A rental firm lends survey drones to mapping crews, who fly them from farm tracks and forest clearings. The crews change weekly, handle the equipment roughly and carry few tools. The firm needs a flying wing drone with a ground stand. It must photograph large areas in one flight, travel in an ordinary van and go out again the next day. Damaged wings should be cheap to replace.

It uses the firm's catapult, chargers and mapping camera. The camera body is 100 × 74 × 43 mm, with a lens 61.5 mm across and 36.5 mm long and a 1/4-20 socket. It looks straight down.

| Need | Target or limit |
|---|---|
| Volume | 200 a year |
| Payload | 1.4 kg |
| Survey flight | 4 h at 70 km/h, 235 W from a 28.8 V supply |
| Rigged span | at most 3.6 m |
| Take-off mass | at most 15 kg |
| Transport | every piece fits in 1.5 × 0.8 × 0.3 m |
| Catapult | 17 m/s at up to 6 g; its trolley carries the aircraft on two short rails 270 mm apart, 150 mm above the track; a round 6 mm cross bar pushes on the centre line, its middle 34 mm above the rails |
| Flight loads | 4 g; airspeed up to 120 km/h |
| Landing | inside a clearing 60 m across, ringed by 15 m trees, also after loss of main power; flies again without repair |
| Rigging | one person, no tools |
| Stand | holds the rigged aircraft on a 5° slope |
| Surroundings | 0 to 40 °C, full sun, dust, dry weather |
| Build cost | €6,000 without camera; €400 in parts to replace a damaged wing |

The designer's answer:

## What the flight and the clearing ask

Four hours at 235 W take 940 Wh. Two packs of 18 Ah at 28.8 V hold 1,037 Wh. With the aircraft at 11.5 kg including its 0.45 kg camera, a 1.4 kg payload makes 12.5 kg.

About 1.09 m² of wing then needs a lift coefficient of 0.64 at the catapult's 17 m/s. The launch force is 12.5 × 9.81 × 6 = 736 N.

If 60% of the power reaches the air, 235 W at 19.4 m/s allows 7.3 N of drag, a glide ratio of 17. Such a wing would need 255 m to glide down from 15 m trees. It must come down steeply instead.

## Choosing the layout

| Choice | Taken | Alternative, and why it loses |
|---|---|---|
| Landing | parachute | gliding in: 255 m against a 60 m clearing |
| Propeller | nose | tail: moving 0.5 kg of motor and blades 0.8 m aft shifts the balance point 35 mm, more than the 26 mm stability margin with the camera aboard |
| Wing joints | 320 mm either side of the middle | one joint in the middle: 1.6 m halves don't fit the van space, and the joint cuts through the camera bay |
| Skins | formed sheet on ribs | hand-laid laminate: lighter, but 1,200 large shells a year to lay up |

Span is 3.2 m. At 3.6 m, with the same centre, an outer panel would be 1,480 mm plus a 22 mm projecting pin, 2 mm more than the van space is long.

## Keeping a tailless aircraft in balance

The neutral point lies at x = 480 mm, measured aft from 8 mm ahead of the propeller hub's middle. The balance point must stay 5 to 9% of the mean chord ahead of it. The packs therefore stand either side of the camera bay, centred at x = 416, and need no shifting between payloads. Each section's tail turns up by 1.5% of its chord to trim the wing.

## Wings that slide on

At 4 g a panel lifts about 162 N at 0.52 m from its joint. That gives 84 N m, ignoring the panel's relieving weight. The 20 × 16 mm carbon joiner has a section modulus of 464 mm³, so it sees 181 MPa. A steel pin 150 mm ahead of it sets incidence.

Two sprung sliders catch coned studs in each joint. The rear stud stands 1.5 mm further out. With the front slider drawn, the panel comes out that far and its stud holds the slider open. One hand can then work the rear slider while the other pulls. The electrical connector floats in rubber and mates as the panel slides home.

## Landing on foam

Two belly cushions, 25 mm wide and up to 235 mm long, crush at 0.45 MPa. Together they push with up to about 5.3 kN, roughly 45 g, and absorb at most about 130 J in 24 mm. Each 1.95 kg pack then presses on the deck with nearly 0.9 kN. Two joists over each skid carry most of this down. The pack's middle lies 12 mm inboard of the nearer one, so the joist beside the camera takes a share.

Skids and launch hook reach low enough for the servo guards, 25 mm above the skids' undersides, to clear the full 24 mm. Skids 12 mm shorter would leave the guards only 13 mm. The extra depth costs about 0.14 N of drag.

After landing, a roller swings off the tongue of a plate that holds the canopy's lines. The roller stands straight above its arm's pivot, so the pull doesn't turn the arm. If the front lines take everything, the roller carries (481.5 − 424)/(481.5 − 443) = 1.5 times the pull.

## Drives

- **Propeller:** cruise takes at most 235/28.8 = 8.2 A, or 0.35 N m at 0.043 N m/A; the motor is rated 1.4 N m. The 45 A limit gives 1.9 N m for launch. The rear one of its two 8 × 16 × 5 bearings takes the forward thrust.
- **Elevons:** full dynamic pressure at 120 km/h, 680 Pa, on a flap 405 × 42 mm gives 0.24 N m. The servo and linkage give 0.6 N m continuously.
- **Hatch latch:** about 21 N from kicker and suction, at friction 0.3 and 22 mm, needs 0.14 N m. It has 0.36.
- **Canopy release:** a 100 N pull puts 150 N on the roller. At friction 0.1 and 14 mm this needs 0.21 N m, against 0.7. The plain roller drags no more: friction 0.2 on its 6 mm sleeve is 0.09 at its 13 mm rim.

## Making 200 without costly tooling

| Pieces | Material | Process and what it asks |
|---|---|---|
| Skins, main hatch | ASA, 1 mm | thermoformed and routed; open shells |
| Ribs, bulkheads, deck, webs | plywood, mostly 3 mm | laser; half laps and tenons locate them |
| Neck, elevons, tip caps, parachute hatch, small fittings | PA12 | powder printed; hollows need powder holes |
| Spar caps, joiners, sleeves | carbon | bought strip and tube |
| Hub, release seat | aluminium 6061 | milled |
| Motor mount, adapter, knobs | aluminium 6061 | turned |
| Release plate | aluminium 7075 | laser, heel milled |
| Hook, sliders, keeper, cheeks | stainless 304 | laser |
| Latch and knob studs | stainless 303 | turned |
| Release roller, its sleeve | hardened steel | bought turned and ground |
| Camera cradle | aluminium 5052 | laser and bent |
| Stringers; cushions | foam | die cut; laser |
| Hinge strips | aramid fabric | laser |
| Avionics tray | phenolic laminate | laser |
| Stand legs; yokes, bearers | steel tube; plywood | sawn; laser |

The cost aim decides the formed skins and flat-cut frame. Printing avoids a mould for each small fitting. ASA is flexible, so foam stringers tie the panel skins together about every 60 mm. The panels are bonded at 35 °C, between a cool day and a wing in the sun.

Motor, blades, servos, controller, packs, radio, sensors, parachute and connectors are bought.

## Leads and loss of power

Each pack feeds the power board through its own ideal diode. A plug in the belly isolates the motor. A small backup battery keeps the autopilot, elevon servos, hatch latch and canopy release alive when the main supply fails. Both elevon servos take 4 A when stalled and the 5 V rail at most 1.5 A, so its 0.85 Ah lasts about 9 minutes. At 1.1 m/s of sink, half of that covers a glide from 300 m.

Wing leads pass under the packs and through holes in joists, walls and ribs. The pitot stands under the right wing root, outside the propeller's wash.

## Building and servicing

The lower centre skin receives bulkheads, deck and parachute box, then root ribs, equipment and upper skin. The neck and motor follow. Each panel is built in its lower skin and closed by its upper one.

The elevon servos come out with their covers. The launch hook drops through a belly slot once its bolts are out; reaching their nuts beneath the release servo is awkward. Two quarter-turn knobs open the main hatch.

## Check against the brief

- **Volume:** met; the processes suit 200 sets.
- **Payload:** balance is met at 1.4 kg, 8.5% of the mean chord against 9% by calculation, and is to be weighed; the camera's rubber mounts in a hard landing are to be tested.
- **Camera and chargers:** the camera fits, its lens 7.5 mm above the window; whether the chargers take 8S packs, 33.6 V full, must be asked of the firm.
- **Four hours at 235 W:** nominal energy is enough, with 97 Wh spare, 17 of it for a climb to 300 m, so packs that lose 8% to cold or age must grow; what the packs give at 0 °C and the demanding glide ratio of 17, or 18 with the larger canopy, are to be tested.
- **Span:** met, 3.2 m of 3.6 m.
- **Mass:** met, 12.5 kg at full payload, or about 13.3 kg with the larger canopy, of 15 kg.
- **Transport:** met; a panel needs about 1.30 × 0.68 × 0.14 m, and the centre section, with joiners out and blades folded, about 0.83 × 0.68 × 0.22 m; the stand needs about 0.50 × 0.39 × 0.23 m.
- **Catapult:** hook fit met, and the propeller clears the track by 58 mm; strength is worked out only for the hook, whose 24 × 3 mm neck sees about 70 MPa from push and hold-down against the steel's 205, so its glued supports and a launch are to be tested.
- **4 g and 120 km/h:** elevon drive met by calculation, and so is the joiner if its tube is ordered with mostly lengthwise fibres, which bear about 500 MPa against 181; spar, glue joints and skin stiffness to be tested. Opening the canopy at 120 km/h may put an estimated 820 N or more on the release roller. This may dent a small ball bearing, so a plain hardened steel roller turns freely on a sleeve; roller and release servo are to be checked for the larger canopy asked for below.
- **Clearing and power loss:** missed without main power when the survey lies far out. The backup battery feeds the elevon servos, so the aircraft can steer to its clearing, but at a glide ratio of 17 each 100 m of height carries it only 1.7 km in still air. The speed controller's brake is dead then, and a windmilling propeller may shorten this. How high and how near each flight must stay is to be worked out. With power too, each 1 m/s of wind carries it 2.5 m per 10 m of descent at 4 m/s; opening height and wind limit must be set. Drift and backup operation are to be tested.
- **No repair after landing:** missed. At 4.8 m/s, 12.5 kg brings about 144 J against 130 J. Even 4.7 m/s at 11.8 kg needs a drag coefficient of 1.5 from the 2.7 m canopy; a plain round one gives about 0.8, so 12.5 kg would land at 6.6 m/s with about 270 J. The wing joints' response to landing is also to be tested, and so is how the cushions, about 50 mm tall, stand a sideways touchdown. Their foam must be one that springs back. Without the brake a blade may stop open, 92 mm below the skids; how it folds is to be worked out. A plain round canopy must be about 4.6 m across to land 13.3 kg, 0.8 kg of it extra cloth, at 4 m/s with 106 J. It packs 2.9 times as large, so the parachute box, which is full, and its hatch must grow; the room for them, drift and weight are to be worked out, and the balance point, which that weight draws aft, must be brought back.
- **Rigging:** tool-free; one-person handling to be tested.
- **Stand:** met when rigged, up to about 17° nose-down. With one panel on, the balance point is 107 mm off the middle. Without packs and camera, 10 kg become 5.7 kg and the 107 mm become about 190 mm; a 5° slope adds 29 mm. The feet therefore stand 240 mm out. With both panels off and the packs in, the aircraft balances at about x = 400, and 5° nose-down brings this to 371; the front feet stand at 340. The skids are only 135 mm out, so the aircraft alone could still roll off them. A hook-and-loop strap on each side of the main hatch, 25 mm wide and 1.6 m long, prevents this. It runs from nose to tail and through notches under the yokes, and is closed whenever a panel goes on or comes off. The two straps are in the stand's kit, not in the model; their hold is to be tested. The stand isn't for running the motor.
- **Surroundings:** missed in full sun; heat and dust are also to be tested. Held by the carbon caps, the skins gain up to 1.9 MPa per 10 °C above bonding and buckle near 2 MPa; closer stringers or thicker skins are needed, their size still to be found.
- **Cost:** not costed, so the €6,000 and the €400 for a wing stay open until parts and labour are added up; formed skins, laser-cut frames and bought carbon sections serve it.

The model that follows doesn't contain the larger canopy yet, nor the box, hatch and balance that go with it, nor the closer stringers or thicker skins. These changes must be made, and the reach of the glide settled, before it is released, so that the aircraft keeps its shape in the sun, reaches its clearing and can fly again.

design.py (build123d, millimetres) builds the pieces and their assembly, and ends with product, the parts list, where each made piece names the folder of its shop programs. Its other words: bodies: what moves as one, the first standing still; joins: how the copies of a body hold; joints: a tree, each at 0 in the pose drawn; after: joints that move first; holds_by: the pair that keeps a setting, or hand, or load; lifts_off: kept on by its weight, or free to be pulled out; stops: copies that meet at the end of a range; loops: pins that close a linkage; followers: pushed along until they touch; springs: their two ends; cables: drawn only; order: each copy with the way it comes from, and how far; show: about six seconds of the product at work; comes_out: pulls right out; yearly: how many are made in a year; spec: the ratings, loads, sizes and flows of such a product; drives: what moves each axis; tools: tool points with their payload; balances: it walks, flies, swims or balances. Part 1 of 4:

FILE: design.py
import functools
import math

from build123d import *

# Survey flying wing on its ground stand. x runs aft from the propeller hub, y along the right wing, z up from the floor.
# Skins, hatches and the fittings that follow them are built in these coordinates. Flat plates lie about their own z = 0.

# ---------------------------------------------------------------- the wing's form
HALF_SPAN = 1600
ROOT = 320  # where the outer panels part from the centre section
SEAM = 0.4  # gap at the wing joints and round hatches and covers
SKIN = 1
BOND = 0.2  # glue line under the skins
EDGE_BOND = 0.12  # and at a plate's edge, where it is narrowest
STATION = 80
# Control rows of the skins' inside, one a station: nose x, tail x, nose z, tail z, height above and below the chord. Underside
ROWS = [
    (190, 821, 350, 328, 71, 62),
    (201, 819, 347, 326, 70, 61),
    (214, 812, 343, 323, 68, 56),
    (230, 796, 338, 320, 64, 48),
    (250, 773, 332, 316, 60, 40),
    (274, 744, 325, 311, 52, 33),
    (302, 712, 318, 306, 44, 28),
    (331, 690, 311, 301, 37, 23),
    (361, 685, 305, 296, 31, 20),
    (392, 691, 300, 292, 26, 17),
    (424, 708, 295, 289, 23, 15),
    (456, 730, 291, 286, 21, 14),
]
TAPER = (32, 22, -3.8, -2.5, -1.6, -0.9)  # change from station to station further out
RAKE_Y, RAKE_BLEND = 1340, 40  # the leading edge sweeps back more from here on
RAKE = (69, 0, 6, 0, -1.5, -1.5)  # what that adds at the tip
TIP_Y = 1594  # the skins end, the tip cap begins
# The tail of every section turns up, which trims the wing in cruise. The neutral point lies at x = 480, and the balance point 5 to 9% of the mean chord ahead of it, from no payload to 1.4 kg
REFLEX, REFLEX_FROM = 0.015, 0.6  # shares of the chord
TAPE_WIDTH, TAPE_THICK, TAPE_BOND = 25, 0.3, 0.15  # glass tape inside the leading edge's seam
UP, DOWN = 1, -1
RIGHT, LEFT = 1, -1
SIDES = (RIGHT, LEFT)

# ---------------------------------------------------------------- centre frame
PLY = 3
SLOT = PLY + 0.2
FRONT_X, MID_X, MAIN_X = 237.5, 413.5, 532.5  # middles of the three bulkheads
BAY_Y, BOX_Y = 173.5, 53.5  # middles of the bay walls and of the parachute box's walls
BOX_END = 765
LAP_Z = 335  # the half laps meet here
DECK_Z = 303
SHELF_X, SHELF_Z, SHELF_WIDTH = 660, 313, 50
JOINER_X, JOINER_Z = 550, 313
JOINER_D, JOINER_BORE, JOINER_LENGTH = 20, 16, 550
SLEEVE_D, SLEEVE_BORE = 23, 20.1
JOINER_STOP = (32, 10)  # diameter and thickness
PIN_X, PIN_Z, PIN_D, PIN_LENGTH = 400, 325, 8, 45  # incidence pin
SOCKET_D, SOCKET_BORE, SOCKET_DEPTH = 13, 8.2, 20
PLUG_X, PLUG_Z, PLUG_SIZE = 600, 326, (24, 9)  # wing root connector
WALL_HOLES = [(285, 345, 44), (362, 350, 60), (445, 348, 60), (610, 332, 56), (715, 330, 26)]
TENON, FRONT_LAP_Z, TENON_Z = 18, 345, 342  # tenons and half laps locate the plates while the glue cures
GROMMET = 1.5  # the panel's half of the connector floats in so much rubber
LEAD_Y, LEAD_Z = 215, 340  # hole for the wing leads in the main bulkhead
AIR_Y, OUTLET_YS = 112, (76, 90, 104)  # cooling air passes the main bulkhead, and leaves by slots in the belly
SKID_Y, SKID_WIDTH, SKID_Z, SOLE = 135, 25, 228, 1.5  # the skids are the lowest points: 24 under the hook, 25 under the servo guards, 30 under the tips
SKID_X, SKID_NOSE = (362, 560), (37, 32)  # ends of the sole; the cushion runs on ahead of it, and rises
JOIST_YS, JOIST_X, JOIST_TENON_XS = (BOX_Y + PLY, SKID_Y - 9, SKID_Y + 9), 285, (335, 500)  # one beside the camera, two over each skid
DUCT_X, DUCT_Y, DUCT_Z, DUCT_SIZE = 403, 42, 290, (24, 9)  # the wing and sensor leads pass under the packs
GROOVE_X, GROOVE, RUNNER = (385, 545), 3, 4  # the stand's bearer lies between the skid's two runners
HOOK_BOLTS, HOOK_Z, HOOK_SLOT = (426, 461, 496), 294, (418, 504)
BAR_RISE = 34  # the middle of the catapult's bar above its rails
ARMING_AT, ARMING_SIZE = (300, 205), (22, 11)
PITOT_AT, PITOT_MAST = (355, 270), 16

# ---------------------------------------------------------------- hatches
HATCH_X, HATCH_Y, HATCH_R = (252, 517), 163, 40  # main hatch
CHUTE_X, CHUTE_Y, CHUTE_R = (413, 772), 58, 10  # parachute hatch
CHUTE_PLAY = (2, 0.8)  # at its front and sides: sintering's scatter, paint and the sun's heat take 1.8 of its length
LEDGE, FRAME = 8, 2.5  # width of the ledge under a hatch's edge, and its thickness
LIP, LIP_DEPTH, HATCH_RIB = 3, 12, 7  # the ledges' stiffening lip, and the depth of the hatches' ribs
BAY_END = 474  # the rear ledge begins, under the knobs
HATCH_RIB_Y, HATCH_BOW_X, HATCH_RISE = 100, 340, 0.08  # rise: room for the formed sheet's uneven inside
KNOB_X, KNOB_Y = 490, 118
KNOB_HEAD, KNOB_STEM, KNOB_SHANK, KNOB_HEIGHT = 28, 11, 6, 20
KNOB_PIN_Z, KNOB_PIN_D, KNOB_PIN_LENGTH = -8, 2, 12
KNOB_WASHER, KNOB_SQUEEZE, KNOB_RIM, KNOB_ROUND = 3, 0.6, 7, 4
KNOB_TIP, KNOB_FOOT = KNOB_PIN_Z - 3.5, KNOB_WASHER - KNOB_SQUEEZE  # the foot squeezes the washer
KNOB_HOLE, KNOB_COLLAR, KNOB_COLLAR_Z = 9, 12, (-3, -1.7)  # the stud's collar lies under the hatch, so the knob is captive and lifts it
KNOB_STUD, KNOB_STUD_TOP, HEAD_PIN_Z, HEAD_PIN_LENGTH = KNOB_SHANK - 0.05, 9.5, 6.5, 10
CLAW_Y, CLAW_R, CLAW_WIDTH, CLAW_TIP = 24, (9, 12), 20, 340  # two claws hinge the parachute hatch under the skin's edge
HATCH_OPEN, HATCH_FREE = 25, 75  # so far the claws guide it on all sides; here they have left their slots
CHUTE_RIB_Y, CHUTE_RIB_DEPTH, CHUTE_BOW_XS, BRIDLE_X = (47, 49), 18, (436, 490, 550, 615, 680), 751
KICKER_AT, KICKER_Z, KICKER_D, KICKER_LENGTH, KICKER_STROKE = (428, -30), 405, 6, 60, 18  # lifts the freed hatch into the airstream
KICKER_SPRING = dict(wire=0.7, outer=8.2, active_coils=16, free_length=52, fitted_length=22)  # 9.3 N shut, 3.7 N out
HEADED_PINS = {3: (5, 1, 2.3, 0.6, 6), 6: (10, 2, 4, 0.7, 9)}  # head and its height; groove, thickness and outside of the DIN 6799 clip
CLIP_END = 2.7  # from a pin's end to its clip's inner face
KICKER_SPARE = 1  # it can be pushed this much further in than the hatch does
HINGE_SCREW_X, HINGE_SCREW_Y = 791, 33
CATCH_X, CATCH_Z = 424, 397.8  # tip and top of the foot that the latch arm holds
LATCH_ARM, LATCH_TURN = 22, 80

# ---------------------------------------------------------------- outer panels
SPAR_FROM, SPAR_TO = (447, ROOT + PLY), (781, 1500)
CAP_WIDTH, CAP_THICK = 10, 1.5
RIB_YS = (547.5, 820, 1104, 1310)  # middles of the inner ribs
RIB_THICKS = (2 * PLY, PLY, PLY, PLY)  # the first takes the joiner's end load to the spar
END_RIB_Y = 1522
CLEAT = (24, 48, 1.6)  # length, height and wall of the fork that joins the spar to the root rib
STRINGER = 6  # foam webs tie the two skins together about every 60 mm, so that they don't buckle
STRINGER_BAYS = [((350, 541), ((335, 390), (395, 450), (635, 622), (690, 655))), ((556, 816), ((400, 487), (456, 537), (570, 612), (628, 662))), ((824, 1094), ((520, 610), (655, 733)))]
STRINGERS = dict(zip("ABCDEFGHIJ", [((x0, ys[0]), (x1, ys[1])) for ys, lines in STRINGER_BAYS for x0, x1 in lines]))
LEAD_BEHIND_SPAR = 45
ELEVON_Y, HINGE_X = (1110, 1515), (743, 870)
HINGE_GAP, END_GAP, BEVEL = 0.7, 1.8, 24
STRIP_WIDTH, STRIP_THICK, HINGE_LEDGE = 14, 0.5, 6  # aramid hinge, and the width of the ledge that it is bonded on
THROW = 20
HORN_Y, HORN_PIN, HORN_EYE = 1190, (1, -20), 2.03  # the eye is reamed
SERVO_AHEAD, SERVO_ARM = 48, 12
COVER_X, COVER_Y = (-64, -15), (-14, 50)  # servo cover, about the horn
COVER_SCREWS = [(x, y) for x in (-54, -27) for y in (-10, 46)]
GUARD_Y, GUARD_DEPTH = (5, 8), 14  # a fin on the cover meets the ground before arm, rod and horn
LATCH_XS, LATCH_SLOT = (333, 510), (57, 13)  # wing latches
LATCH_HALF, LATCH_DEPTH, LATCH_SCREW_X, STUD_Z = 38, 27, 34, -15
SLIDER, SLIDER_HEIGHT, SLIDER_PLAY, SLIDER_TRAVEL = 5, 17.6, 0.4, 4.5
STUD_D, STUD_NECK, STUD_HOLE = 8, 5, 2
SLIDER_HOLE, SLIDER_FREE = 9.5, 4  # the width of its oblong hole, and the travel at which the far end lies round the stud's head
# The rear stud stands this much further out, as a second catch. The front slider is drawn first: the panel comes out so far, and the stud's head holds that slider open
STUD_SHIM = 1.5
LATCH_SPRING = dict(wire=0.6, outer=5, active_coils=11, free_length=23, fitted_length=18)

# ---------------------------------------------------------------- thin wing servo 30 x 10 x 35.5
SERVO_CASE, SERVO_THICK, SERVO_HEIGHT = (-7, 23), 10, 35.5
SERVO_LUGS, SERVO_LUG_Z = (-11, 27), -14
ARM_Z, ARM_THICK = 4, 2  # middle of the arm above the case
CLEVIS_PIN, CLEVIS_LENGTH, ROD_LENGTH = 2, 17, 30

# ---------------------------------------------------------------- propeller drive
THRUST_Z = 352
MOTOR_D, MOTOR_X = 63, (38, 99)
MOTOR_SHAFT, MOTOR_BOLT_R, DRIVER_BOLT_R = 8, 15, 13.5  # four M4 on a 30 mm circle, four M3 on 27
MOUNT_D, MOUNT_BORE, MOUNT_LENGTH, MOUNT_FLOOR, MOUNT_HOLE = 65, 60, 33, 4, 14
VENT_R, VENT_D = 21.5, 12
NECK_SCREW_X, NECK_SCREW_ANGLE = 123, 30
NECK_FLARE = [(170, 32.5), (200, 34.5), (235, 40)]  # x and radius
NECK_BLEND, SADDLE, SADDLE_EDGE = 25, 55, 1  # the round that fairs it into the wing; its saddle reaches so far from the nose, and ends in a step that is filled before painting
SPIGOT_D, SPIGOT_BORE = 36, 30
PROP_X, PROP_R, PROP_PITCH = 8, 216, 330  # 17 x 13 inch
HUB_THICK, HUB_BOSS, HUB_SEAT, BLADE_PIVOT, BLADE_ROOT, FORK_WIDTH = 12, 12, 8, 27, 8, 15
DRIVE_PIN_R, DRIVE_PIN_D = 7, 3
ADAPTER_D, ADAPTER_FLANGE = 20, (35, 4)
BLADE_FOLD = (-6, 71.8)  # forward to its heel, aft to the motor's bell
BLADE_CHORDS = [(38, 11), (52, 18), (75, 26), (105, 30), (140, 29), (175, 23), (200, 15), (PROP_R, 5)]

# ---------------------------------------------------------------- canopy release
SEAT_X, SEAT_Z = (450, 498), (360, 372)
ARM_X, ARM_PIVOT_Z, ARM_REACH, ARM_TAIL, ARM_TURN = 443, 364.5, 14, 14, 60
SEAT_SCREW_XS = (ARM_X, 490)  # level with the arm's pivot; the front pair stands in line with it
CHEEK, CHEEK_Y = 2, 4.3
PLATE_THICK, PLATE_REAR, PLATE_WIDTH, PLATE_CORNER, TONGUE_X, TONGUE_WIDTH = 5, 484, 45, 3, 441, 6
# Its shoulders meet the seat's ears on 45 degree ramps: a forward pull lifts the nose and draws the heel from under the keeper
SHOULDER_X, SHOULDER_CORNER = 451, 2
PRONG_X, PRONG_WIDTH = 424, 9  # two prongs carry the front lines past the arm, ahead of the balance point, so that the aircraft comes down on its skids
PRONG_Y = (PLATE_WIDTH - PRONG_WIDTH) / 2
PLATE_PLAY, PLATE_LIFT = 0.3, 60
PLATE_HEADROOM = 0.6  # under keeper and roller: the roller dips as it swings off the tongue
PLATE_HEEL, HEEL_ANGLE = 2.6, 60  # its heel is bevelled so high, and turns under the keeper on a flat floor with nothing to catch on
REAR_LINE, FRONT_LINES = (460, 0), [(PRONG_X, -PRONG_Y), (PRONG_X, PRONG_Y)]
KEEPER_X, KEEPER_THICK, KEEPER_SCREWS = 481.5, 3, [(490, -14), (490, 14)]
BIG_SERVO_X, BIG_SERVO_Z, BIG_SERVO_ARM = 492, 338, 14  # 40 x 20 x 35
BIG_SERVO_CASE, BIG_SERVO_EARS = (-30, 10), [(x, y) for x in (-34.75, 14.75) for y in (-5, 5)]
BIG_SERVO_RISE = 15  # from the ears' underside to the middle of the arm

# ---------------------------------------------------------------- equipment
PACK_X, PACK_Y, PACK_SIZE = 416, 114, (180, 70, 76)  # 8 by 3 cells of 21.55 x 70.6, with 7 for holders and the protection board, and 5 for strips and wrap
STRAP_XS, STRAP = (368, 465), (20, 1.5)
CAMERA_X, CAMERA_SIZE, LENS = 338, (74, 100, 43), (61.5, 36.5)  # E-mount body with a 35 mm f/2.8 lens
BUFFER, BUFFER_STUD, CRADLE = 15, 10, 2
BUFFERS = [(CAMERA_X + x, y) for x in (-47, 47) for y in (-36, 36)]
TRIPOD_Z = 22  # 1/4-20 socket above the cradle
WINDOW_D, WINDOW_Z, WINDOW_HOLE = 80, 274, 76  # the glass hangs under the belly, 7.5 from the lens
TRAY_X, TRAY_Y, TRAY, POST = (282, 398), 71, 2, 65
POSTS = [(x, y) for x in (289, 391) for y in (-66, 66)]
PCB, PCB_CORNER, PCB_HOLE = 1.6, 2, 3.2
POWER_X, POWER_SIZE, POWER_HOLES, POWER_RISE = 312, (60, 120), [(x, y) for x in (-25.5, 25.5) for y in (-55.5, 55.5)], 8
PILOT_X, PILOT_SIZE, PILOT_HOLES, PILOT_RISE = 372, (50, 120), [(x, y) for x in (-20.5, 20.5) for y in (-55.5, 55.5)], 10
POWER_LINK = (25, 1.25)  # the socket for the autopilot's supply
PILOT_SOCKETS = {"supply": (-20, -0.75), "throttle": (-20, -26), "backup": (-19, 42), "left elevon": (7, -54), "radio": (-7, -54), "right elevon": (7, 54), "airspeed": (-7, 54),
                 "latch": (19.5, -28), "satellite": (19.5, -6), "camera": (19.5, 11), "release": (19.5, 31)}
XT60, XT60_NOSE = (15.6, 8.2, 16), 8  # width, height and length of a socket; so far the halves engage
XT60_PITCH, XT60_PIN, XT60_HOLE = 7.2, 16.4, 2.7  # its pins stand this far behind its mouth
POWER_SOCKETS = ((0, 1), (0, -1), (-1, 0))  # the way each faces: right pack, left pack, motor
ESC_X, ESC_SIZE = 263, (34, 80, 16)
NOOK_X, NOOK_Y = 279, 112  # radio on the left of the deck, backup battery on the right
AERIAL_Y = 280  # satellite receiver on the right shelf, radio aerial on the left

# ---------------------------------------------------------------- ground stand
# It is for rigging only: the arming plug goes in, and the motor runs, on the catapult
TRESTLE_XS = (340, 679)
FOOT_Y, CROSS_Z = 243, 156  # wide enough for one panel on and the packs out, on a 5 degree slope
LEG_D, LEG_WALL, FOOT_D = 12, 2, 15
YOKE_Z, YOKE, BOARD = 210, 10, 6
BEARER_START, BEARER_END = 319, 700
TIE_Y, TIE_NOTCH = 182, (28, 4)  # a strap beside the main hatch runs under the yokes here: width and depth of its notch


# ================================================================ the wing's surfaces
@functools.cache
def row(y):
    """Nose x, tail x, nose z, tail z and the two heights at y: a cubic B-spline on ROWS, with the tip's rake."""
    k, t = divmod(abs(y) / STATION, 1)
    last = len(ROWS) - 1
    near = [ROWS[abs(i)] if abs(i) <= last else [v + d * (i - last) for v, d in zip(ROWS[last], TAPER)] for i in range(int(k) - 1, int(k) + 3)]
    weights = ((1 - t) ** 3, 3 * t ** 3 - 6 * t * t + 4, -3 * t ** 3 + 3 * t * t + 3 * t + 1, t ** 3)
    past = abs(y) - RAKE_Y
    ramp = past if past > RAKE_BLEND else max(past + RAKE_BLEND, 0) ** 2 / (4 * RAKE_BLEND)
    return [sum(w * r[c] for w, r in zip(weights, near)) / 6 + RAKE[c] * ramp / (HALF_SPAN - RAKE_Y) for c in range(6)]


def inside(x, y, side):
    """z of the upper or lower skin's inside. NACA four-digit thickness about the chord; the two skins part by a glue line."""
    nose, tail, nose_z, tail_z, above, below = row(y)
    u = max((x - nose) / (tail - nose), 0)
    full = 2.969 * math.sqrt(u) - 1.26 * u - 3.516 * u ** 2 + 2.843 * u ** 3 - 1.036 * u ** 4
    reflex = REFLEX * (tail - nose) * (max(u - REFLEX_FROM, 0) / (1 - REFLEX_FROM)) ** 2
    return nose_z + (tail_z - nose_z) * u + reflex + side * ((above if side == UP else below) * full + BOND / 4)


def slopes(x, y, side):
    return [(inside(x + dx, y + dy, side) - inside(x - dx, y - dy, side)) / 0.02 for dx, dy in ((0.01, 0), (0, 0.01))]


def surface(x, y, side, out=0.0):
    """z of the surface that lies so far outside the skin's inside (negative: inside it)."""
    return inside(x, y, side) + side * out * math.hypot(1, *slopes(x, y, side))


def on_skin(x, y, side=UP):
    """A place on the outside of the skin, its z along the normal."""
    dx, dy = slopes(x, y, side)
    return Plane((x, y, surface(x, y, side, SKIN)), x_dir=(1, 0, dx), z_dir=Vector(-dx, -dy, 1) * side).location


def steps(a, b, count):
    return [a + (b - a) * k / count for k in range(count + 1)]


def contour(y, side, out):
    """Points of the section at y, from nose to tail, so far outside the skin's inside."""
    nose, tail = row(y)[:2]
    sweep = (row(y + 0.5)[0] - row(y - 0.5)[0])
    points = [Vector(nose - out * math.hypot(1, sweep), y, inside(nose, y, side))]
    for angle in steps(0, math.pi / 2, 20)[1:]:
        u = 1 - math.cos(angle)
        x = nose + (tail - nose) * u
        dx, dy = slopes(x, y, side)
        lift = side * out * math.hypot(1, dx, dy)
        shift = -lift * dx / (1 + dx * dx) * (1 - u)
        points.append(Vector(x + shift, y, inside(x, y, side) + lift + dx * shift))
    return points


def curve(points):
    return Edge.make_spline(points, parameters=list(range(len(points))))


def closed(one, other):
    """A wire along two rows of points that run the same way, closed by a line at each end."""
    return Wire([curve(one), Edge.make_line(one[-1], other[-1]), curve(other[::-1]), Edge.make_line(other[0], one[0])])


def shell(ys, side):
    """Half a wing's skin; the trimmed flange leaves a narrow land along its nose."""
    sections = []
    for y in ys:
        (nose, *outer), inner = contour(y, side, SKIN), contour(y, side, 0)
        outer = [nose + Vector(0, 0, side * SKIN), *outer]
        sections.append(Wire([curve(outer), Edge.make_line(outer[-1], inner[-1]), curve(inner[::-1]), Edge.make_line(inner[0], nose), Edge.make_line(nose, outer[0])]))
    return Solid.make_loft(sections)


def aerofoil(y, out):
    points = contour(y, UP, out)[::-1] + contour(y, DOWN, out)[1:]
    return Wire([curve(points), Edge.make_line(points[-1], points[0])])


def layer(xs, ys, top, bottom):
    """The solid between two surfaces, each a (side, out), over a rectangle of the plan."""
    along, across = steps(*xs, 16), steps(*ys, max(3, round((ys[1] - ys[0]) / 30)))
    return Solid.make_loft([closed(*([Vector(x, y, surface(x, y, *face)) for x in along] for face in (top, bottom))) for y in across])


def prism(outline):
    """All that lies over an outline of the plan."""
    return Compound([Solid.extrude(face.moved(Location((0, 0, 200))), (0, 0, 300)) for face in outline.faces()])


def web(place, along, out=-EDGE_BOND, top_out=None, thick=PLY):
    """The face of an upright plate between the skins. place(s, w) is the x and y of a point s along it and w off its middle."""
    top = [Vector(s, min(surface(*place(s, w), UP, out if top_out is None else top_out) for w in (-thick / 2, thick / 2))) for s in along]
    bottom = [Vector(s, max(surface(*place(s, w), DOWN, out) for w in (-thick / 2, thick / 2))) for s in along]
    return Face(Wire([Edge.make_spline(bottom), Edge.make_line(bottom[-1], top[-1]), Edge.make_spline(top[::-1]), Edge.make_line(top[0], bottom[0])]))


def tape_line(y, side):
    """Points of the skin's inside, from the nose to the edge of the tape."""
    nose = row(y)[0]
    point = lambda t: Vector(nose + t * t, y, inside(nose + t * t, y, side))
    end = next(t for t in steps(0, 4, 400) if (point(t) - point(0)).length >= TAPE_WIDTH / 2)
    return [point(t) for t in steps(0, end, 5)]


def rib_face(y, start=None, end=None, top_out=None, thick=PLY):
    """A plate along x, cut off blunt just behind the nose's tape and short of the tail."""
    start, end = start or max(tape_line(y + thick / 2, side)[-1].X for side in (UP, DOWN)) + 1.5, end or row(y + thick / 2)[1] - 14
    return web(lambda x, w: (x, y + w), [start + (end - start) * t * t for t in steps(0, 1, 24)], top_out=top_out, thick=thick)


def bulkhead_face(x, half, top_out=None):
    return web(lambda y, w: (x + w, y), steps(-half, half, 16), top_out=top_out)


def box_at(xs, ys, radius=0):
    """The rectangle between these limits."""
    with BuildSketch(mode=Mode.PRIVATE) as sketch:
        with Locations((sum(xs) / 2, sum(ys) / 2)):
            RectangleRounded(abs(xs[1] - xs[0]), abs(ys[1] - ys[0]), radius) if radius else Rectangle(abs(xs[1] - xs[0]), abs(ys[1] - ys[0]))
    return sketch.sketch


def block(xs, ys, zs):
    return Solid.make_box(*(abs(b - a) for a, b in (xs, ys, zs)), Plane((min(xs), min(ys), min(zs))))


def about(middle, width):
    return middle - width / 2, middle + width / 2


def polar(radius, degrees):
    return Vector(radius * math.cos(math.radians(degrees)), radius * math.sin(math.radians(degrees)))


def seen_from(place, shape):
    """A shape of the aircraft in the coordinates of a place."""
    with BuildPart() as piece:
        add(shape.moved(place.inverse()))
    return piece.part


def handed(shape, hand):
    return shape if hand == RIGHT else shape.mirror(Plane.XZ)


# ================================================================ places
def at(point, z_dir, x_dir=None):
    return Plane(point, x_dir=x_dir, z_dir=z_dir).location


def sided(hand, place, even="y"):
    """A place on the right, or its mirror image for a piece that is symmetric across its own x, y or z."""
    if hand == RIGHT:
        return place
    plane = Plane(place)
    origin, x_dir, z_dir = (Vector(v.X, -v.Y, v.Z) for v in (plane.origin, plane.x_dir, plane.z_dir))
    return at(origin, -z_dir if even == "z" else z_dir, -x_dir if even == "x" else x_dir)


def both(place, even="y"):
    return [sided(hand, place, even) for hand in SIDES]


def lengthwise(y):
    return at((0, y, 0), (0, -1, 0), (1, 0, 0))


def crosswise(x):
    return at((x, 0, 0), (1, 0, 0), (0, 1, 0))


def on_shaft(x):
    """On the thrust line, z forward and x up."""
    return at((x, 0, THRUST_Z), (-1, 0, 0), (0, 0, 1))


def spot(place, *point):
    return (place * Pos(*point)).position


def way(place, *direction):
    return spot(place, *direction) - place.position


def turned(degrees):
    return Rot(0, 0, degrees)


FLIP = Rot(180, 0, 0)
QUARTERS = (0, 90, 180, 270)
THIRDS = (0, 120, 240)

SPAR_WAY = (Vector(SPAR_TO) - Vector(SPAR_FROM)).normalized()
SPAR_LENGTH = math.dist(SPAR_FROM, SPAR_TO)
SPAR_PLACE = at(SPAR_FROM, SPAR_WAY.cross(Vector(0, 0, 1)), SPAR_WAY)


def skew_slot(other, own, along=SPAR_WAY):
    """A half lap where a swept web crosses a rib, for the other plate's thickness and the slotted plate's own."""
    return (other + own * along.X) / along.Y + 0.2


def upright(start, end):
    """The place of an upright plate that runs from one point of the plan toward another."""
    along = (Vector(end) - Vector(start)).normalized()
    return at(start, along.cross(Vector(0, 0, 1)), along)


def spar_x(y):
    return SPAR_FROM[0] + (y - SPAR_FROM[1]) * SPAR_WAY.X / SPAR_WAY.Y


def hinge_x(y):
    return HINGE_X[0] + (HINGE_X[1] - HINGE_X[0]) * (y - ELEVON_Y[0]) / (ELEVON_Y[1] - ELEVON_Y[0])


def chord_z(x, y):
    return (inside(x, y, UP) + inside(x, y, DOWN)) / 2


def hinge_place(y, side):
    """On the elevon's hinge, which runs just under the upper skin: y along it, x aft along that side's skin."""
    ends = [Vector(hinge_x(v), v, inside(hinge_x(v), v, UP)) for v in ELEVON_Y]
    line = lambda v: ends[0] + (ends[1] - ends[0]) * ((v - ELEVON_Y[0]) / (ELEVON_Y[1] - ELEVON_Y[0]))
    sag = max(line(v).Z - inside(hinge_x(v), v, UP) for v in steps(*ELEVON_Y, 20))
    axis = (ends[1] - ends[0]).normalized()
    dx, dy = slopes(hinge_x(y) - (0 if side == UP else SERVO_AHEAD - 8), y + (0 if side == UP else 30), side)
    aft = axis.cross(Vector(-dx, -dy, 1)).normalized()
    return at(line(y) - Vector(0, 0, sag + STRIP_THICK / 2 + BOND), aft.cross(axis), aft)


ELEVON_MIDDLE = sum(ELEVON_Y) / 2
STRIP_PLACE = hinge_place(ELEVON_MIDDLE, UP)
HORN_PLACE = hinge_place(HORN_Y, DOWN)
HINGE_WAY = Vector(HINGE_X[1] - HINGE_X[0], ELEVON_Y[1] - ELEVON_Y[0]).normalized()
HINGE_LENGTH = math.hypot(HINGE_X[1] - HINGE_X[0], ELEVON_Y[1] - ELEVON_Y[0])
LEDGE_PLACE = upright(*zip(HINGE_X, ELEVON_Y)) * Pos(0, 0, -HINGE_GAP - 0.5 - HINGE_LEDGE / 2)
REAR_WEB_PLACE = LEDGE_PLACE * Pos(0, 0, -(HINGE_LEDGE + PLY) / 2)
CLEAT_PLACE = Pos(*SPAR_FROM, round(chord_z(*SPAR_FROM)))
JOINER_WEB_X = JOINER_X + (SLEEVE_D + PLY) / 2
COVER_MIDDLE = spot(HORN_PLACE, sum(COVER_X) / 2, sum(COVER_Y) / 2, -11)
FLOOR = -11 + surface(COVER_MIDDLE.X, COVER_MIDDLE.Y, DOWN, SKIN) - COVER_MIDDLE.Z + 0.2  # the cover's outside, below the hinge
COVER_THICK = 1.5
SERVO_Z = FLOOR + COVER_THICK + 0.2 + SERVO_THICK / 2
WING_SERVO_PLACE = HORN_PLACE * at((-SERVO_AHEAD, ARM_Z, SERVO_Z), (0, -1, 0), (1, 0, 0))
LATCH_SERVO_PLACE = at((MID_X - PLY / 2 - 2 - SERVO_THICK / 2, 0, CATCH_Z - ARM_Z + ARM_THICK / 2), (0, 0, 1), (0, -1, 0))  # the kicker presses the catch against its arm
BIG_SERVO_PLACE = at((BIG_SERVO_X, CHEEK_Y + BIG_SERVO_RISE, BIG_SERVO_Z), (0, -1, 0), (0, 0, 1))
BIG_ARM_PLACE = BIG_SERVO_PLACE * turned(ARM_TURN / 2)
TAIL_ANGLE = 225
ROLLER_AT = Vector(ARM_X, 0, ARM_PIVOT_Z + ARM_REACH)
PIVOT_X = CHUTE_X[1] + SEAM  # the parachute hatch turns about the skin's edge
PIVOT_PLACE = at(on_skin(PIVOT_X, 0).position, (0, -1, 0), way(on_skin(PIVOT_X, 0), 1, 0, 0))
KICKER_PLACE = Pos(*KICKER_AT, KICKER_Z - HEADED_PINS[KICKER_D][1])  # under the pin's head
KNOB_PLACES = both(on_skin(KNOB_X, KNOB_Y))
HINGE_SCREW_PLACES = both(on_skin(HINGE_SCREW_X, HINGE_SCREW_Y))
WINDOW_PLACE = Pos(CAMERA_X, 0, WINDOW_Z)
CRADLE_Z = DECK_Z + BUFFER
TRAY_Z = DECK_Z + POST + TRAY
LEG_LEAN = math.degrees(math.atan2(FOOT_Y - 3, CROSS_Z - FOOT_D / 2))
LEG_BELOW = (CROSS_Z - FOOT_D / 2) / math.cos(math.radians(LEG_LEAN))
LEG_ABOVE = (YOKE_Z - CROSS_Z) / math.cos(math.radians(LEG_LEAN))
YOKE_BOLT_Y = (YOKE_Z - CROSS_Z) * math.tan(math.radians(LEG_LEAN))
LEG_PLACES = [Location((x - hand * (YOKE + LEG_D) / 2, 0, CROSS_Z), (hand * LEG_LEAN, 0, 0)) for x in TRESTLE_XS for hand in SIDES]
TRESTLE_BOLTS = [at((x - YOKE / 2 - LEG_D, 0, CROSS_Z), (-1, 0, 0)) for x in TRESTLE_XS]
TRESTLE_NUTS = [place * Pos(0, 0, -2 * LEG_D - YOKE) * FLIP for place in TRESTLE_BOLTS]
YOKE_BOLTS = [at((x + hand * YOKE / 2, -hand * YOKE_BOLT_Y, YOKE_Z), (hand, 0, 0)) for x in TRESTLE_XS for hand in SIDES]


def latch_place(x):
    """On the inner face of the panel's root rib, just under the skin: x along the skin, y outboard."""
    y = ROOT + PLY
    ends = [Vector(x + d, y, inside(x + d, y, UP) - 0.7) for d in (-LATCH_HALF, LATCH_HALF)]
    along = (ends[1] - ends[0]).normalized()
    return at((ends[0] + ends[1]) / 2, along.cross(Vector(0, 1, 0)), along)


LATCHES = [latch_place(x) for x in LATCH_XS]


def at_latches(place, even="y"):
    return [sided(hand, latch * place, even) for hand in SIDES for latch in LATCHES]


def link(one, other, axis):
    """A push rod between two pins: its two clevises, and the threaded rod midway between them."""
    along = (other - one).normalized()
    return at(one, axis, along), at(other, axis, -along), at((one + other) / 2 + along * (ROD_LENGTH / 2), along)


ARM_PIN = spot(HORN_PLACE, -SERVO_AHEAD, 0, SERVO_Z - SERVO_ARM)
ELEVON_PIN = spot(HORN_PLACE, HORN_PIN[0], 0, HORN_PIN[1])
ELEVON_LINK = link(ARM_PIN, ELEVON_PIN, way(HORN_PLACE, 0, -1, 0))
TAIL_PIN = Vector(ARM_X + polar(ARM_TAIL, TAIL_ANGLE).X, CHEEK_Y, ARM_PIVOT_Z + polar(ARM_TAIL, TAIL_ANGLE).Y)
BIG_ARM_PIN = spot(BIG_ARM_PLACE, BIG_SERVO_ARM, 0, BIG_SERVO_RISE)
RELEASE_LINK = link(BIG_ARM_PIN, TAIL_PIN, Vector(0, 1, 0))
CLEVIS_PLACES = [sided(hand, place) for hand in SIDES for place in ELEVON_LINK[:2]] + list(RELEASE_LINK[:2])


# ================================================================ skins
CENTRE_STATIONS = steps(-ROOT + SEAM / 2, ROOT - SEAM / 2, 20)
PANEL_STATIONS = steps(ROOT + SEAM / 2, TIP_Y, 40)


def centre_openings(side):
    with BuildSketch() as cut:
        add(box_at((170, row(0)[0] + 9), about(0, SPIGOT_D + 4), 6))  # the neck's spigot passes here
        if side == UP:
            add(box_at((HATCH_X[0] - SEAM, HATCH_X[1] + SEAM), about(0, 2 * (HATCH_Y + SEAM))))
            fillet(cut.vertices().filter_by_position(Axis.X, HATCH_X[0] - 1, HATCH_X[0]), HATCH_R + SEAM)
            fillet(cut.vertices().filter_by_position(Axis.X, HATCH_X[1], HATCH_X[1] + 1), CHUTE_R + SEAM)
            add(box_at((CHUTE_X[0], CHUTE_X[1] + SEAM), about(0, 2 * (CHUTE_Y + SEAM)), CHUTE_R + SEAM))
            with Locations(*[(HINGE_SCREW_X + 0.1, hand * HINGE_SCREW_Y) for hand in SIDES]):
                Circle(2.5)
        else:
            with Locations((CAMERA_X, 0)):
                Circle(WINDOW_HOLE / 2)
            with Locations((sum(HOOK_SLOT) / 2, 0)):
                SlotOverall(HOOK_SLOT[1] - HOOK_SLOT[0] + 5, 4.5)
            with Locations(*[(600, hand * y) for hand in SIDES for y in OUTLET_YS]):  # cooling air outlets
                SlotOverall(44, 6)
            with Locations(ARMING_AT):
                RectangleRounded(ARMING_SIZE[0] + 0.3, ARMING_SIZE[1] + 0.3, 2.2)
            with Locations(PITOT_AT):
                Circle(4.25)
    return cut.sketch


def panel_openings(side):
    with BuildSketch() as cut:
        ys = (ELEVON_Y[0] - END_GAP, ELEVON_Y[1] + END_GAP)
        Polygon(*[(hinge_x(y) + d, y) for y, d in ((ys[0], -HINGE_GAP), (ys[0], 70), (ys[1], 70), (ys[1], -HINGE_GAP))], align=None)
        fillet(cut.vertices(), 2.1)
        if side == UP:
            with Locations(*[(latch.position.X, ROOT + PLY + LATCH_SLOT[1] / 2) for latch in LATCHES]):
                RectangleRounded(*LATCH_SLOT, 2.5)
        else:
            corners = [spot(HORN_PLACE, COVER_X[i] + SEAM * (2 * i - 1), COVER_Y[j] + SEAM * (2 * j - 1), FLOOR + 0.5) for i, j in ((0, 0), (1, 0), (1, 1), (0, 1))]
            with BuildSketch() as opening:
                Polygon(*[(p.X, p.Y) for p in corners], align=None)
                fillet(opening.vertices(), 3)
    return cut.sketch


def make_centre_skin(side):
    with BuildPart() as skin:
        add(shell(CENTRE_STATIONS, side))
        add(prism(centre_openings(side)), mode=Mode.SUBTRACT)
    return skin.part


@functools.cache
def right_panel_skin(side):
    with BuildPart() as skin:
        add(shell(PANEL_STATIONS, side))
        add(prism(panel_openings(side)), mode=Mode.SUBTRACT)
    return skin.part


def make_panel_skin(hand, side):
    with BuildPart() as skin:
        add(handed(right_panel_skin(side), hand))
    return skin.part


def make_tip_cap(hand):
    with BuildPart() as cap:
        add(Solid.make_loft([aerofoil(TIP_Y + 0.1, SKIN), aerofoil(HALF_SPAN - 2, SKIN - 0.05), aerofoil(HALF_SPAN, 0.45)]))
        nose = row(TIP_Y)[0]
        add(layer((nose + 8, nose + 85), (TIP_Y - 12, TIP_Y + 2), (UP, -BOND), (DOWN, -BOND)))  # plug
    return handed(cap.part, hand)


def make_nose_tape(hand, ys):
    """Laid wet inside the seam, it laps both skins by half its width. The skins close over it in their forming tools, which are dowelled together as the bonding jig"""
    sections = []
    for y in steps(*ys, round((ys[1] - ys[0]) / 20)):
        upper, lower = tape_line(y, UP), tape_line(y, DOWN)
        points = [*upper[:0:-1], (upper[0] + lower[0]) / 2, *lower[1:]]
        inward = [-side * Vector(-dx, 0, 1) * (math.hypot(1, dx, dy) / (1 + dx * dx)) for line, side in ((upper[:0:-1], UP), (lower[1:], DOWN)) for p in line for dx, dy in [slopes(p.X, y, side)]]
        inward.insert(len(upper) - 1, Vector(math.hypot(1, row(y + 0.5)[0] - row(y - 0.5)[0]), 0, 0))
        sections.append(closed(*([p + n * depth for p, n in zip(points, inward)] for depth in (TAPE_BOND, TAPE_BOND + TAPE_THICK))))
    with BuildPart() as tape:
        add(handed(Solid.make_loft(sections), hand))
    return tape.part


CENTRE_TAPE, PANEL_TAPE = (SPIGOT_D / 2 + 4, ROOT - 1), (ROOT + 1, TIP_Y - 14)


SOLE_TOP = SKID_Z + GROOVE + SOLE


def make_skid():
    """The wear sole under a cushion, with two runners. PA12 stands for aramid"""
    with BuildPart() as skid:
        add(block(SKID_X, about(0, BOARD + 0.6 + 2 * RUNNER), (SKID_Z, SKID_Z + GROOVE)))
        chamfer(skid.edges().filter_by(Axis.Y).group_by(Axis.Z)[0], GROOVE - 0.5)
        add(block(SKID_X, about(0, SKID_WIDTH), (SKID_Z + GROOVE, SOLE_TOP)))
        add(block(GROOVE_X, about(0, BOARD + 0.6), (SKID_Z - 1, SKID_Z + GROOVE)), mode=Mode.SUBTRACT)
    return skid.part


def make_skid_cushion():
    """Closed-cell foam that crushes at 0.45 MPa."""
    front, rear = SKID_X
    nose = Vector(front - SKID_NOSE[0], SOLE_TOP + SKID_NOSE[1])
    top = [Vector(x, min(surface(x, SKID_Y + w, DOWN, SKIN + 0.05) for w in about(0, SKID_WIDTH))) for x in steps(nose.X, rear, 16)]
    with BuildSketch() as outline:
        add(Face(Wire([curve(top), *Wire.make_polygon([top[-1], (rear, SOLE_TOP), (front, SOLE_TOP), nose, top[0]], close=False).edges()])))
    return plate(outline, SKID_WIDTH)


# ================================================================ centre frame
def plate(sketch, thick=PLY):
    with BuildPart() as part:
        extrude(sketch.sketch, amount=thick / 2, dir=(0, 0, 1), both=True)
    return part.part


def discs(holes):
    """Round holes, each (x, y, diameter), as one sketch."""
    with BuildSketch(mode=Mode.PRIVATE) as sketch:
        for x, y, d in holes:
            with Locations((x, y)):
                Circle(d / 2)
    return sketch.sketch


UNDER_FRAME = -FRAME - 2 * BOND
BAY_HALF, BOX_HALF = BAY_Y - PLY / 2, BOX_Y - PLY / 2
JOINER_HOLE = (JOINER_X, JOINER_Z, SLEEVE_D + 0.2)
SHELF_TOP = SHELF_Z + PLY / 2


def make_front_bulkhead():
    with BuildSketch() as outline:
        add(bulkhead_face(FRONT_X, BAY_Y + 10))
        for hand in SIDES:
            add(box_at(about(hand * BAY_Y, SLOT), (250, FRONT_LAP_Z)), mode=Mode.SUBTRACT)
        add(discs([(0, THRUST_Z, SPIGOT_D + 0.3), *[(hand * y, 346, d) for hand in SIDES for y, d in ((62, 40), (118, 32))]]), mode=Mode.SUBTRACT)
    return plate(outline)


def make_mid_bulkhead():
    with BuildSketch() as outline:
        add(bulkhead_face(MID_X, BOX_HALF, UNDER_FRAME))
        add(box_at(about(0, 2 * BOX_Y + PLY), about(TENON_Z, TENON)))
        add(box_at((-9, LATCH_ARM + 7), (CATCH_Z - 4, CATCH_Z + 3), 2), mode=Mode.SUBTRACT)  # the latch arm swings here; the upper edge backs it if the hatch is forced
        add(discs([(32, 335, 16), (-15, 325, 36)]), mode=Mode.SUBTRACT)
    return plate(outline)


def make_main_bulkhead():
    with BuildSketch() as outline:
        add(bulkhead_face(MAIN_X, ROOT - PLY))
        add(box_at(about(0, 2 * (ROOT - 0.2)), about(TENON_Z, TENON)))
        ledge = [Vector(y, surface(MAIN_X + PLY / 2, y, UP, UNDER_FRAME)) for y in steps(*about(0, 2 * (CHUTE_Y + LEDGE + 1)), 6)]
        add(Face(closed(ledge, [p + Vector(0, 10) for p in ledge])), mode=Mode.SUBTRACT)
        add(box_at(about(0, 2 * BOX_Y), (SEAT_Z[1], 420)), mode=Mode.SUBTRACT)  # the riser passes here
        for hand in SIDES:
            for y in (BOX_Y, BAY_Y):
                add(box_at(about(hand * y, SLOT), (LAP_Z, 420)), mode=Mode.SUBTRACT)
            add(discs([(hand * AIR_Y, 355, 44), (hand * LEAD_Y, LEAD_Z, 44), (hand * 275, 333, 44)]), mode=Mode.SUBTRACT)
    return plate(outline)


def duct():
    return box_at(about(DUCT_X, DUCT_SIZE[0]), about(DUCT_Z, DUCT_SIZE[1]), 4)


def make_bay_wall():
    with BuildSketch() as outline:
        add(rib_face(BAY_Y))
        add(box_at(about(MAIN_X, SLOT), (250, LAP_Z)), mode=Mode.SUBTRACT)
        add(box_at(about(FRONT_X, SLOT), (FRONT_LAP_Z, 420)), mode=Mode.SUBTRACT)
        add(box_at(about(SHELF_X, TENON + 0.2), about(SHELF_Z, SLOT)), mode=Mode.SUBTRACT)
        add(duct(), mode=Mode.SUBTRACT)
        add(discs([JOINER_HOLE, *WALL_HOLES]), mode=Mode.SUBTRACT)
    return plate(outline)


def make_box_wall():
    with BuildSketch() as outline:
        add(rib_face(BOX_Y, MID_X - PLY / 2, BOX_END, UNDER_FRAME))
        add(box_at(about(MAIN_X, SLOT), (250, LAP_Z)), mode=Mode.SUBTRACT)
        add(box_at((MID_X - PLY, MID_X + PLY / 2), about(TENON_Z, TENON + 0.2)), mode=Mode.SUBTRACT)
        add(discs([JOINER_HOLE, *[(x, ARM_PIVOT_Z, 4.5) for x in SEAT_SCREW_XS]]), mode=Mode.SUBTRACT)
        with Locations(*[(BIG_SERVO_X, max(BIG_SERVO_Z + x, DECK_Z + 3)) for x, y in BIG_SERVO_EARS[::2]]):  # a ball-end key reaches the release servo's screws from the pack's bay
            SlotOverall(20, 8, mode=Mode.SUBTRACT)
    return plate(outline)


def root_rib(y, screw_hole, stud_hole, opening, socket_play, plug_play):
    with BuildSketch() as outline:
        add(rib_face(y))
        add(discs([JOINER_HOLE, (PIN_X, PIN_Z, SOCKET_D + socket_play), (335, 320, 34), (490, 318, 32), (700, 324, 14)]), mode=Mode.SUBTRACT)
        add(opening, mode=Mode.SUBTRACT)
        add(box_at(about(PLUG_X, PLUG_SIZE[0] + plug_play), about(PLUG_Z, PLUG_SIZE[1] + plug_play), 1), mode=Mode.SUBTRACT)
        for latch in LATCHES:
            for x, d in ((-LATCH_SCREW_X, screw_hole), (0, stud_hole), (LATCH_SCREW_X, screw_hole)):
                hole = spot(latch, x, 0, STUD_Z)
                add(discs([(hole.X, hole.Z, d)]), mode=Mode.SUBTRACT)
    return plate(outline)


def make_centre_root_rib():
    """The latches' screw heads lie in it; receiver and aerial slide out through its slot. The main bulkhead and the shelf are tenoned into it."""
    with BuildSketch() as openings:
        add(box_at(about(SHELF_X, SHELF_WIDTH), (SHELF_TOP, SHELF_TOP + 16), 2))
        add(box_at(about(SHELF_X, TENON + 0.2), (SHELF_Z - SLOT / 2, SHELF_TOP + 1)))
        add(box_at(about(MAIN_X, SLOT), about(TENON_Z, TENON + 0.2)))
    return root_rib(ROOT - PLY / 2, 6.5, 5.2, openings.sketch, 0.2, 0.2)


def make_panel_root_rib():
    """Only the joiner locates it closely. The pin's socket has room in its hole, and is bonded by its flange while the panel is mated to a master root; the connector floats."""
    return root_rib(ROOT + PLY / 2, 3.2, 10.8, discs([(655, 323, 24)]), 1.2, 2 * GROMMET)


def make_deck():
    rear = MAIN_X - PLY / 2
    with BuildSketch() as outline:
        Polygon((260, -55), (274, -BAY_HALF), (rear, -BAY_HALF), (rear, BAY_HALF), (274, BAY_HALF), (260, 55), align=None)
        add(box_at((MID_X - PLY / 2, rear + 5), about(0, 2 * (BOX_Y + PLY / 2) + 0.2)), mode=Mode.SUBTRACT)
        add(discs([(CAMERA_X, 0, WINDOW_D + 5), *[(*p, 4.5) for p in BUFFERS], *[(*p, 3.4) for p in POSTS]]), mode=Mode.SUBTRACT)
        for hand in SIDES:
            with Locations(*[(x, hand * y) for x in JOIST_TENON_XS for y in JOIST_YS]):
                Rectangle(TENON + 0.2, SLOT, mode=Mode.SUBTRACT)
            add(box_at(about(DUCT_X, 11), about(hand * DUCT_Y, DUCT_SIZE[0]), 4), mode=Mode.SUBTRACT)
            add(discs([(DUCT_X, hand * (BAY_HALF - 11), 12)]), mode=Mode.SUBTRACT)
            with Locations(*[(x, hand * (PACK_Y + edge * (PACK_SIZE[1] + STRAP[1]) / 2)) for x in STRAP_XS for edge in SIDES]):
                SlotOverall(STRAP[0] + 4, 3, mode=Mode.SUBTRACT)
    return plate(outline)


def make_shelf():
    with BuildSketch() as outline:
        add(box_at(about(0, SHELF_WIDTH), (BAY_Y + PLY / 2, ROOT - PLY)))
        add(box_at(about(0, TENON), (BAY_HALF, ROOT - 0.2)))
        add(discs([(0, 196, 26), (0, 228, 26)]), mode=Mode.SUBTRACT)
    return plate(outline)


def standing_web(y, xs, top, count=6):
    floor = [Vector(x, max(surface(x, y + w, DOWN, -EDGE_BOND) for w in about(0, PLY))) for x in steps(*xs, count)]
    return Face(Wire([curve(floor), *Wire.make_polygon([floor[-1], (xs[1], top), (xs[0], top), floor[0]], close=False).edges()]))


def make_joist(number):
    """Stands on the belly and carries the deck, into which it is tenoned. The first stiffens it beside the camera; the others take the packs' weight straight down to a skid."""
    top = DECK_Z - PLY
    with BuildSketch() as outline:
        add(standing_web(JOIST_YS[number], (JOIST_X, MAIN_X - PLY / 2), top, 16))
        for x in JOIST_TENON_XS:
            add(box_at(about(x, TENON), (top - 1, DECK_Z - 0.2)))
        for x in STRAP_XS if number else ():
            add(box_at(about(x, STRAP[0] + 4), (top - STRAP[1] - 1, DECK_Z)), mode=Mode.SUBTRACT)
        add(duct(), mode=Mode.SUBTRACT)
    return plate(outline)


def make_keel():
    with BuildSketch() as outline:
        add(standing_web(PLY, (MID_X + PLY / 2, MAIN_X - PLY / 2), HOOK_Z + 11))
        add(discs([(x, HOOK_Z, 4.2) for x in HOOK_BOLTS]), mode=Mode.SUBTRACT)
    return plate(outline)


def make_launch_hook():
    """The catapult's trolley, on which the skids lie, drives it. It is bolted between the two keels, and drops out through its slot in the belly."""
    front, rear = HOOK_SLOT
    belly, throat, finger, bar = surface(front, 0, DOWN, SKIN), front + 24, front + 40, SKID_Z + BAR_RISE
    with BuildSketch() as outline:
        Polygon((front, HOOK_Z + 8), (front, belly), (front + 18, bar - 10), (finger, bar - 10), (finger, bar - 4), (throat, bar - 4), (throat, belly - 1),
                (rear, surface(rear, 0, DOWN, SKIN)), (rear, HOOK_Z + 8), align=None)
        fillet(outline.vertices(), 2.5)
        add(discs([(x, HOOK_Z, 4.2) for x in HOOK_BOLTS] + [((a + b) / 2, HOOK_Z - 2, 11) for a, b in zip(HOOK_BOLTS, HOOK_BOLTS[1:])]), mode=Mode.SUBTRACT)
    return plate(outline)

def make_joiner_stop():
    """A foam buffer on the joiner rib, over the sleeve's end. The two joiners meet in the middle; one that is sawn 2 too long only dents its buffer, and the panel still latches."""
    with BuildSketch() as outline:
        Circle(JOINER_STOP[0] / 2)
        Circle(4, mode=Mode.SUBTRACT)  # lets the air out
    return plate(outline, JOINER_STOP[1])


def make_pin_socket():
    with BuildPart() as socket:
        with BuildSketch(Plane.XZ):
            bore, end = SOCKET_BORE / 2, SOCKET_DEPTH + 2
            Polygon((bore + 0.8, -PLY + 0.1), (SOCKET_D / 2, -PLY + 0.1), (SOCKET_D / 2, 0), (13, 0), (13, 2), (SOCKET_D / 2, 4), (SOCKET_D / 2, end), (1.5, end),
                    (1.5, SOCKET_DEPTH), (bore, SOCKET_DEPTH), (bore, -PLY + 0.9), align=None)
        revolve(axis=Axis.Z)
    return socket.part


def make_tube(outside, bore, length):
    with BuildPart() as tube:
        with BuildSketch():
            Circle(outside / 2)
            Circle(bore / 2, mode=Mode.SUBTRACT)
        extrude(amount=length)
    return tube.part


# ================================================================ hatches
def hatch_outline(grow, rear):
    """The main hatch's plan, grown by so much, back to rear."""
    with BuildSketch(mode=Mode.PRIVATE) as plan:
        add(box_at((HATCH_X[0] - grow, rear), about(0, 2 * (HATCH_Y + grow))))
        fillet(plan.vertices().group_by(Axis.X)[0], HATCH_R + grow)
        fillet(plan.vertices().group_by(Axis.X)[-1], CHUTE_R)
    return plan.sketch


def keyhole(place):
    """The way for a knob's shank and its cross pin, turned a quarter."""
    with BuildPart(mode=Mode.PRIVATE) as hole:
        with BuildSketch(Plane(place)):
            Circle(KNOB_SHANK / 2 + 0.2)
            Rectangle(KNOB_PIN_D + 0.6, KNOB_PIN_LENGTH + 1)
        extrude(amount=12, both=True)
    return hole.part


FRAME_END = HATCH_X[1] + LEDGE
LIP_Y = (CHUTE_Y, CHUTE_Y + LIP)
HATCH_ROOM = ((HATCH_X[0] - 10, FRAME_END + 4), about(0, 2 * HATCH_Y + 20))
CHUTE_ROOM = ((CHUTE_X[0] - 4, CHUTE_X[1] + 4), about(0, 2 * CHUTE_Y + 8))


def make_hatch_frame():
    """The ledge under both hatches, with the knobs' receptacles"""
    with BuildSketch() as plan:
        add(hatch_outline(LEDGE - 2, FRAME_END))
        with BuildSketch(mode=Mode.SUBTRACT):
            add(hatch_outline(-LEDGE, BAY_END))
            add(box_at((CHUTE_X[0] - LEDGE, 600), about(0, 2 * (CHUTE_Y + LEDGE))), mode=Mode.SUBTRACT)
        add(box_at((CHUTE_X[0] + LEDGE, 600), about(0, 2 * (CHUTE_Y - LEDGE)), 4), mode=Mode.SUBTRACT)
    with BuildSketch() as lips:
        add(hatch_outline(LEDGE - 2.5, 600))
        add(hatch_outline(LEDGE - 2.5 - LIP, 600), mode=Mode.SUBTRACT)
        for hand in SIDES:
            add(box_at((CHUTE_X[0], 600), [hand * y for y in LIP_Y]))
        add(box_at((FRAME_END - CHUTE_R, 610), about(0, 2 * ROOT)), mode=Mode.SUBTRACT)
    with BuildPart() as frame:
        add(layer(*HATCH_ROOM, (UP, -BOND / 2), (UP, -FRAME - BOND)))
        add(prism(plan.sketch), mode=Mode.INTERSECT)
        add(layer(*HATCH_ROOM, (UP, -FRAME / 2), (UP, -LIP_DEPTH)) & prism(lips.sketch))
        for place in KNOB_PLACES:
            seat = Plane(place).offset(KNOB_PIN_Z + KNOB_PIN_D / 2)
            with BuildSketch(seat.offset(-KNOB_PIN_D)):
                Circle(10)
            extrude(amount=-KNOB_PIN_Z - 1)
            with BuildSketch(seat):  # the pin turns in two quadrants, between stops
                reach, half = KNOB_PIN_LENGTH / 2 + 1, KNOB_PIN_D / 2
                add(box_at((-half, reach), (-half, reach)))
                add(box_at((-reach, half), (-reach, half)))
                Circle(reach, mode=Mode.INTERSECT)
            extrude(amount=-KNOB_PIN_D - 1, mode=Mode.SUBTRACT)
            add(keyhole(place), mode=Mode.SUBTRACT)
            with BuildSketch(Plane(place)):  # room for the stud's collar
                Circle(KNOB_COLLAR / 2 + 0.6)
            extrude(amount=KNOB_COLLAR_Z[0] - 0.5, mode=Mode.SUBTRACT)
    return frame.part


def on_chord(xs, y):
    """On the upper skin, x along the chord between two of its points."""
    front, rear = (Vector(x, y, inside(x, y, UP)) for x in xs)
    return at(front, (rear - front).cross(Vector(0, 1, 0)), rear - front)


CHUTE_PLACE = on_chord(CHUTE_X, 0)
RAIL_PLACE = on_chord((FRAME_END, CHUTE_X[1]), 0)


def make_chute_rail(hand):
    with BuildPart() as rail:
        add(layer((FRAME_END + BOND, CHUTE_X[1] - 2), about(CHUTE_Y, 2 * LEDGE), (UP, -BOND / 2), (UP, -FRAME - BOND)))
        add(layer((MAIN_X + PLY, CHUTE_X[1] - 12), LIP_Y, (UP, -FRAME / 2), (UP, -HATCH_RIB - 1)))
    return seen_from(RAIL_PLACE, handed(rail.part, hand))


def main_hatch_plan():
    with BuildSketch(mode=Mode.PRIVATE) as plan:
        add(hatch_outline(0, HATCH_X[1]))
        add(box_at((CHUTE_X[0] - SEAM, 600), about(0, 2 * (CHUTE_Y + SEAM)), CHUTE_R + SEAM), mode=Mode.SUBTRACT)
        with Locations(*[(KNOB_X, hand * KNOB_Y) for hand in SIDES]):
            Circle(KNOB_HOLE / 2, mode=Mode.SUBTRACT)
    return plan.sketch


def make_main_hatch():
    with BuildPart() as hatch:
        add(layer(*HATCH_ROOM, (UP, SKIN + HATCH_RISE), (UP, HATCH_RISE)))
        add(prism(main_hatch_plan()), mode=Mode.INTERSECT)
    return hatch.part


def under_skin(place, along, outs):
    """The strip of an upright plate between two depths under the upper skin."""
    return Face(closed(*([Vector(s, min(surface(*place(s, w), UP, out) for w in about(0, PLY))) for s in along] for out in outs)))


def make_hatch_rib():
    """Its front end hooks under the ledge"""
    place, root = lambda x, w: (x, HATCH_RIB_Y + w), HATCH_X[0] + LEDGE + 2
    with BuildSketch() as outline:
        add(under_skin(place, steps(root, BAY_END - 6, 12), (-EDGE_BOND, -HATCH_RIB - 2)))
        add(under_skin(place, steps(root - 7, root + 4, 2), (-FRAME - 0.8, -HATCH_RIB - 1.5)))
    return plate(outline)


def make_hatch_bow():
    with BuildSketch() as outline:
        add(under_skin(lambda y, w: (HATCH_BOW_X + w, y), steps(*about(0, 2 * HATCH_RIB_Y - PLY), 10), (-EDGE_BOND, -HATCH_RIB - 2)))
    return plate(outline)


def claw_ring(play=0.0):
    """Round the skin's edge, from under the hatch to the claw's tip."""
    with BuildSketch(mode=Mode.PRIVATE) as ring:
        Circle(CLAW_R[1] + play)
        Polygon((0, 0), *[polar(20, a) for a in (180, 250, CLAW_TIP + 7 * play)], align=None, mode=Mode.INTERSECT)
        Circle(CLAW_R[0] - play, mode=Mode.SUBTRACT)
    return ring.sketch


BRIDLE_EYE = Vector(BRIDLE_X, 0, inside(BRIDLE_X, 0, UP) - 10)
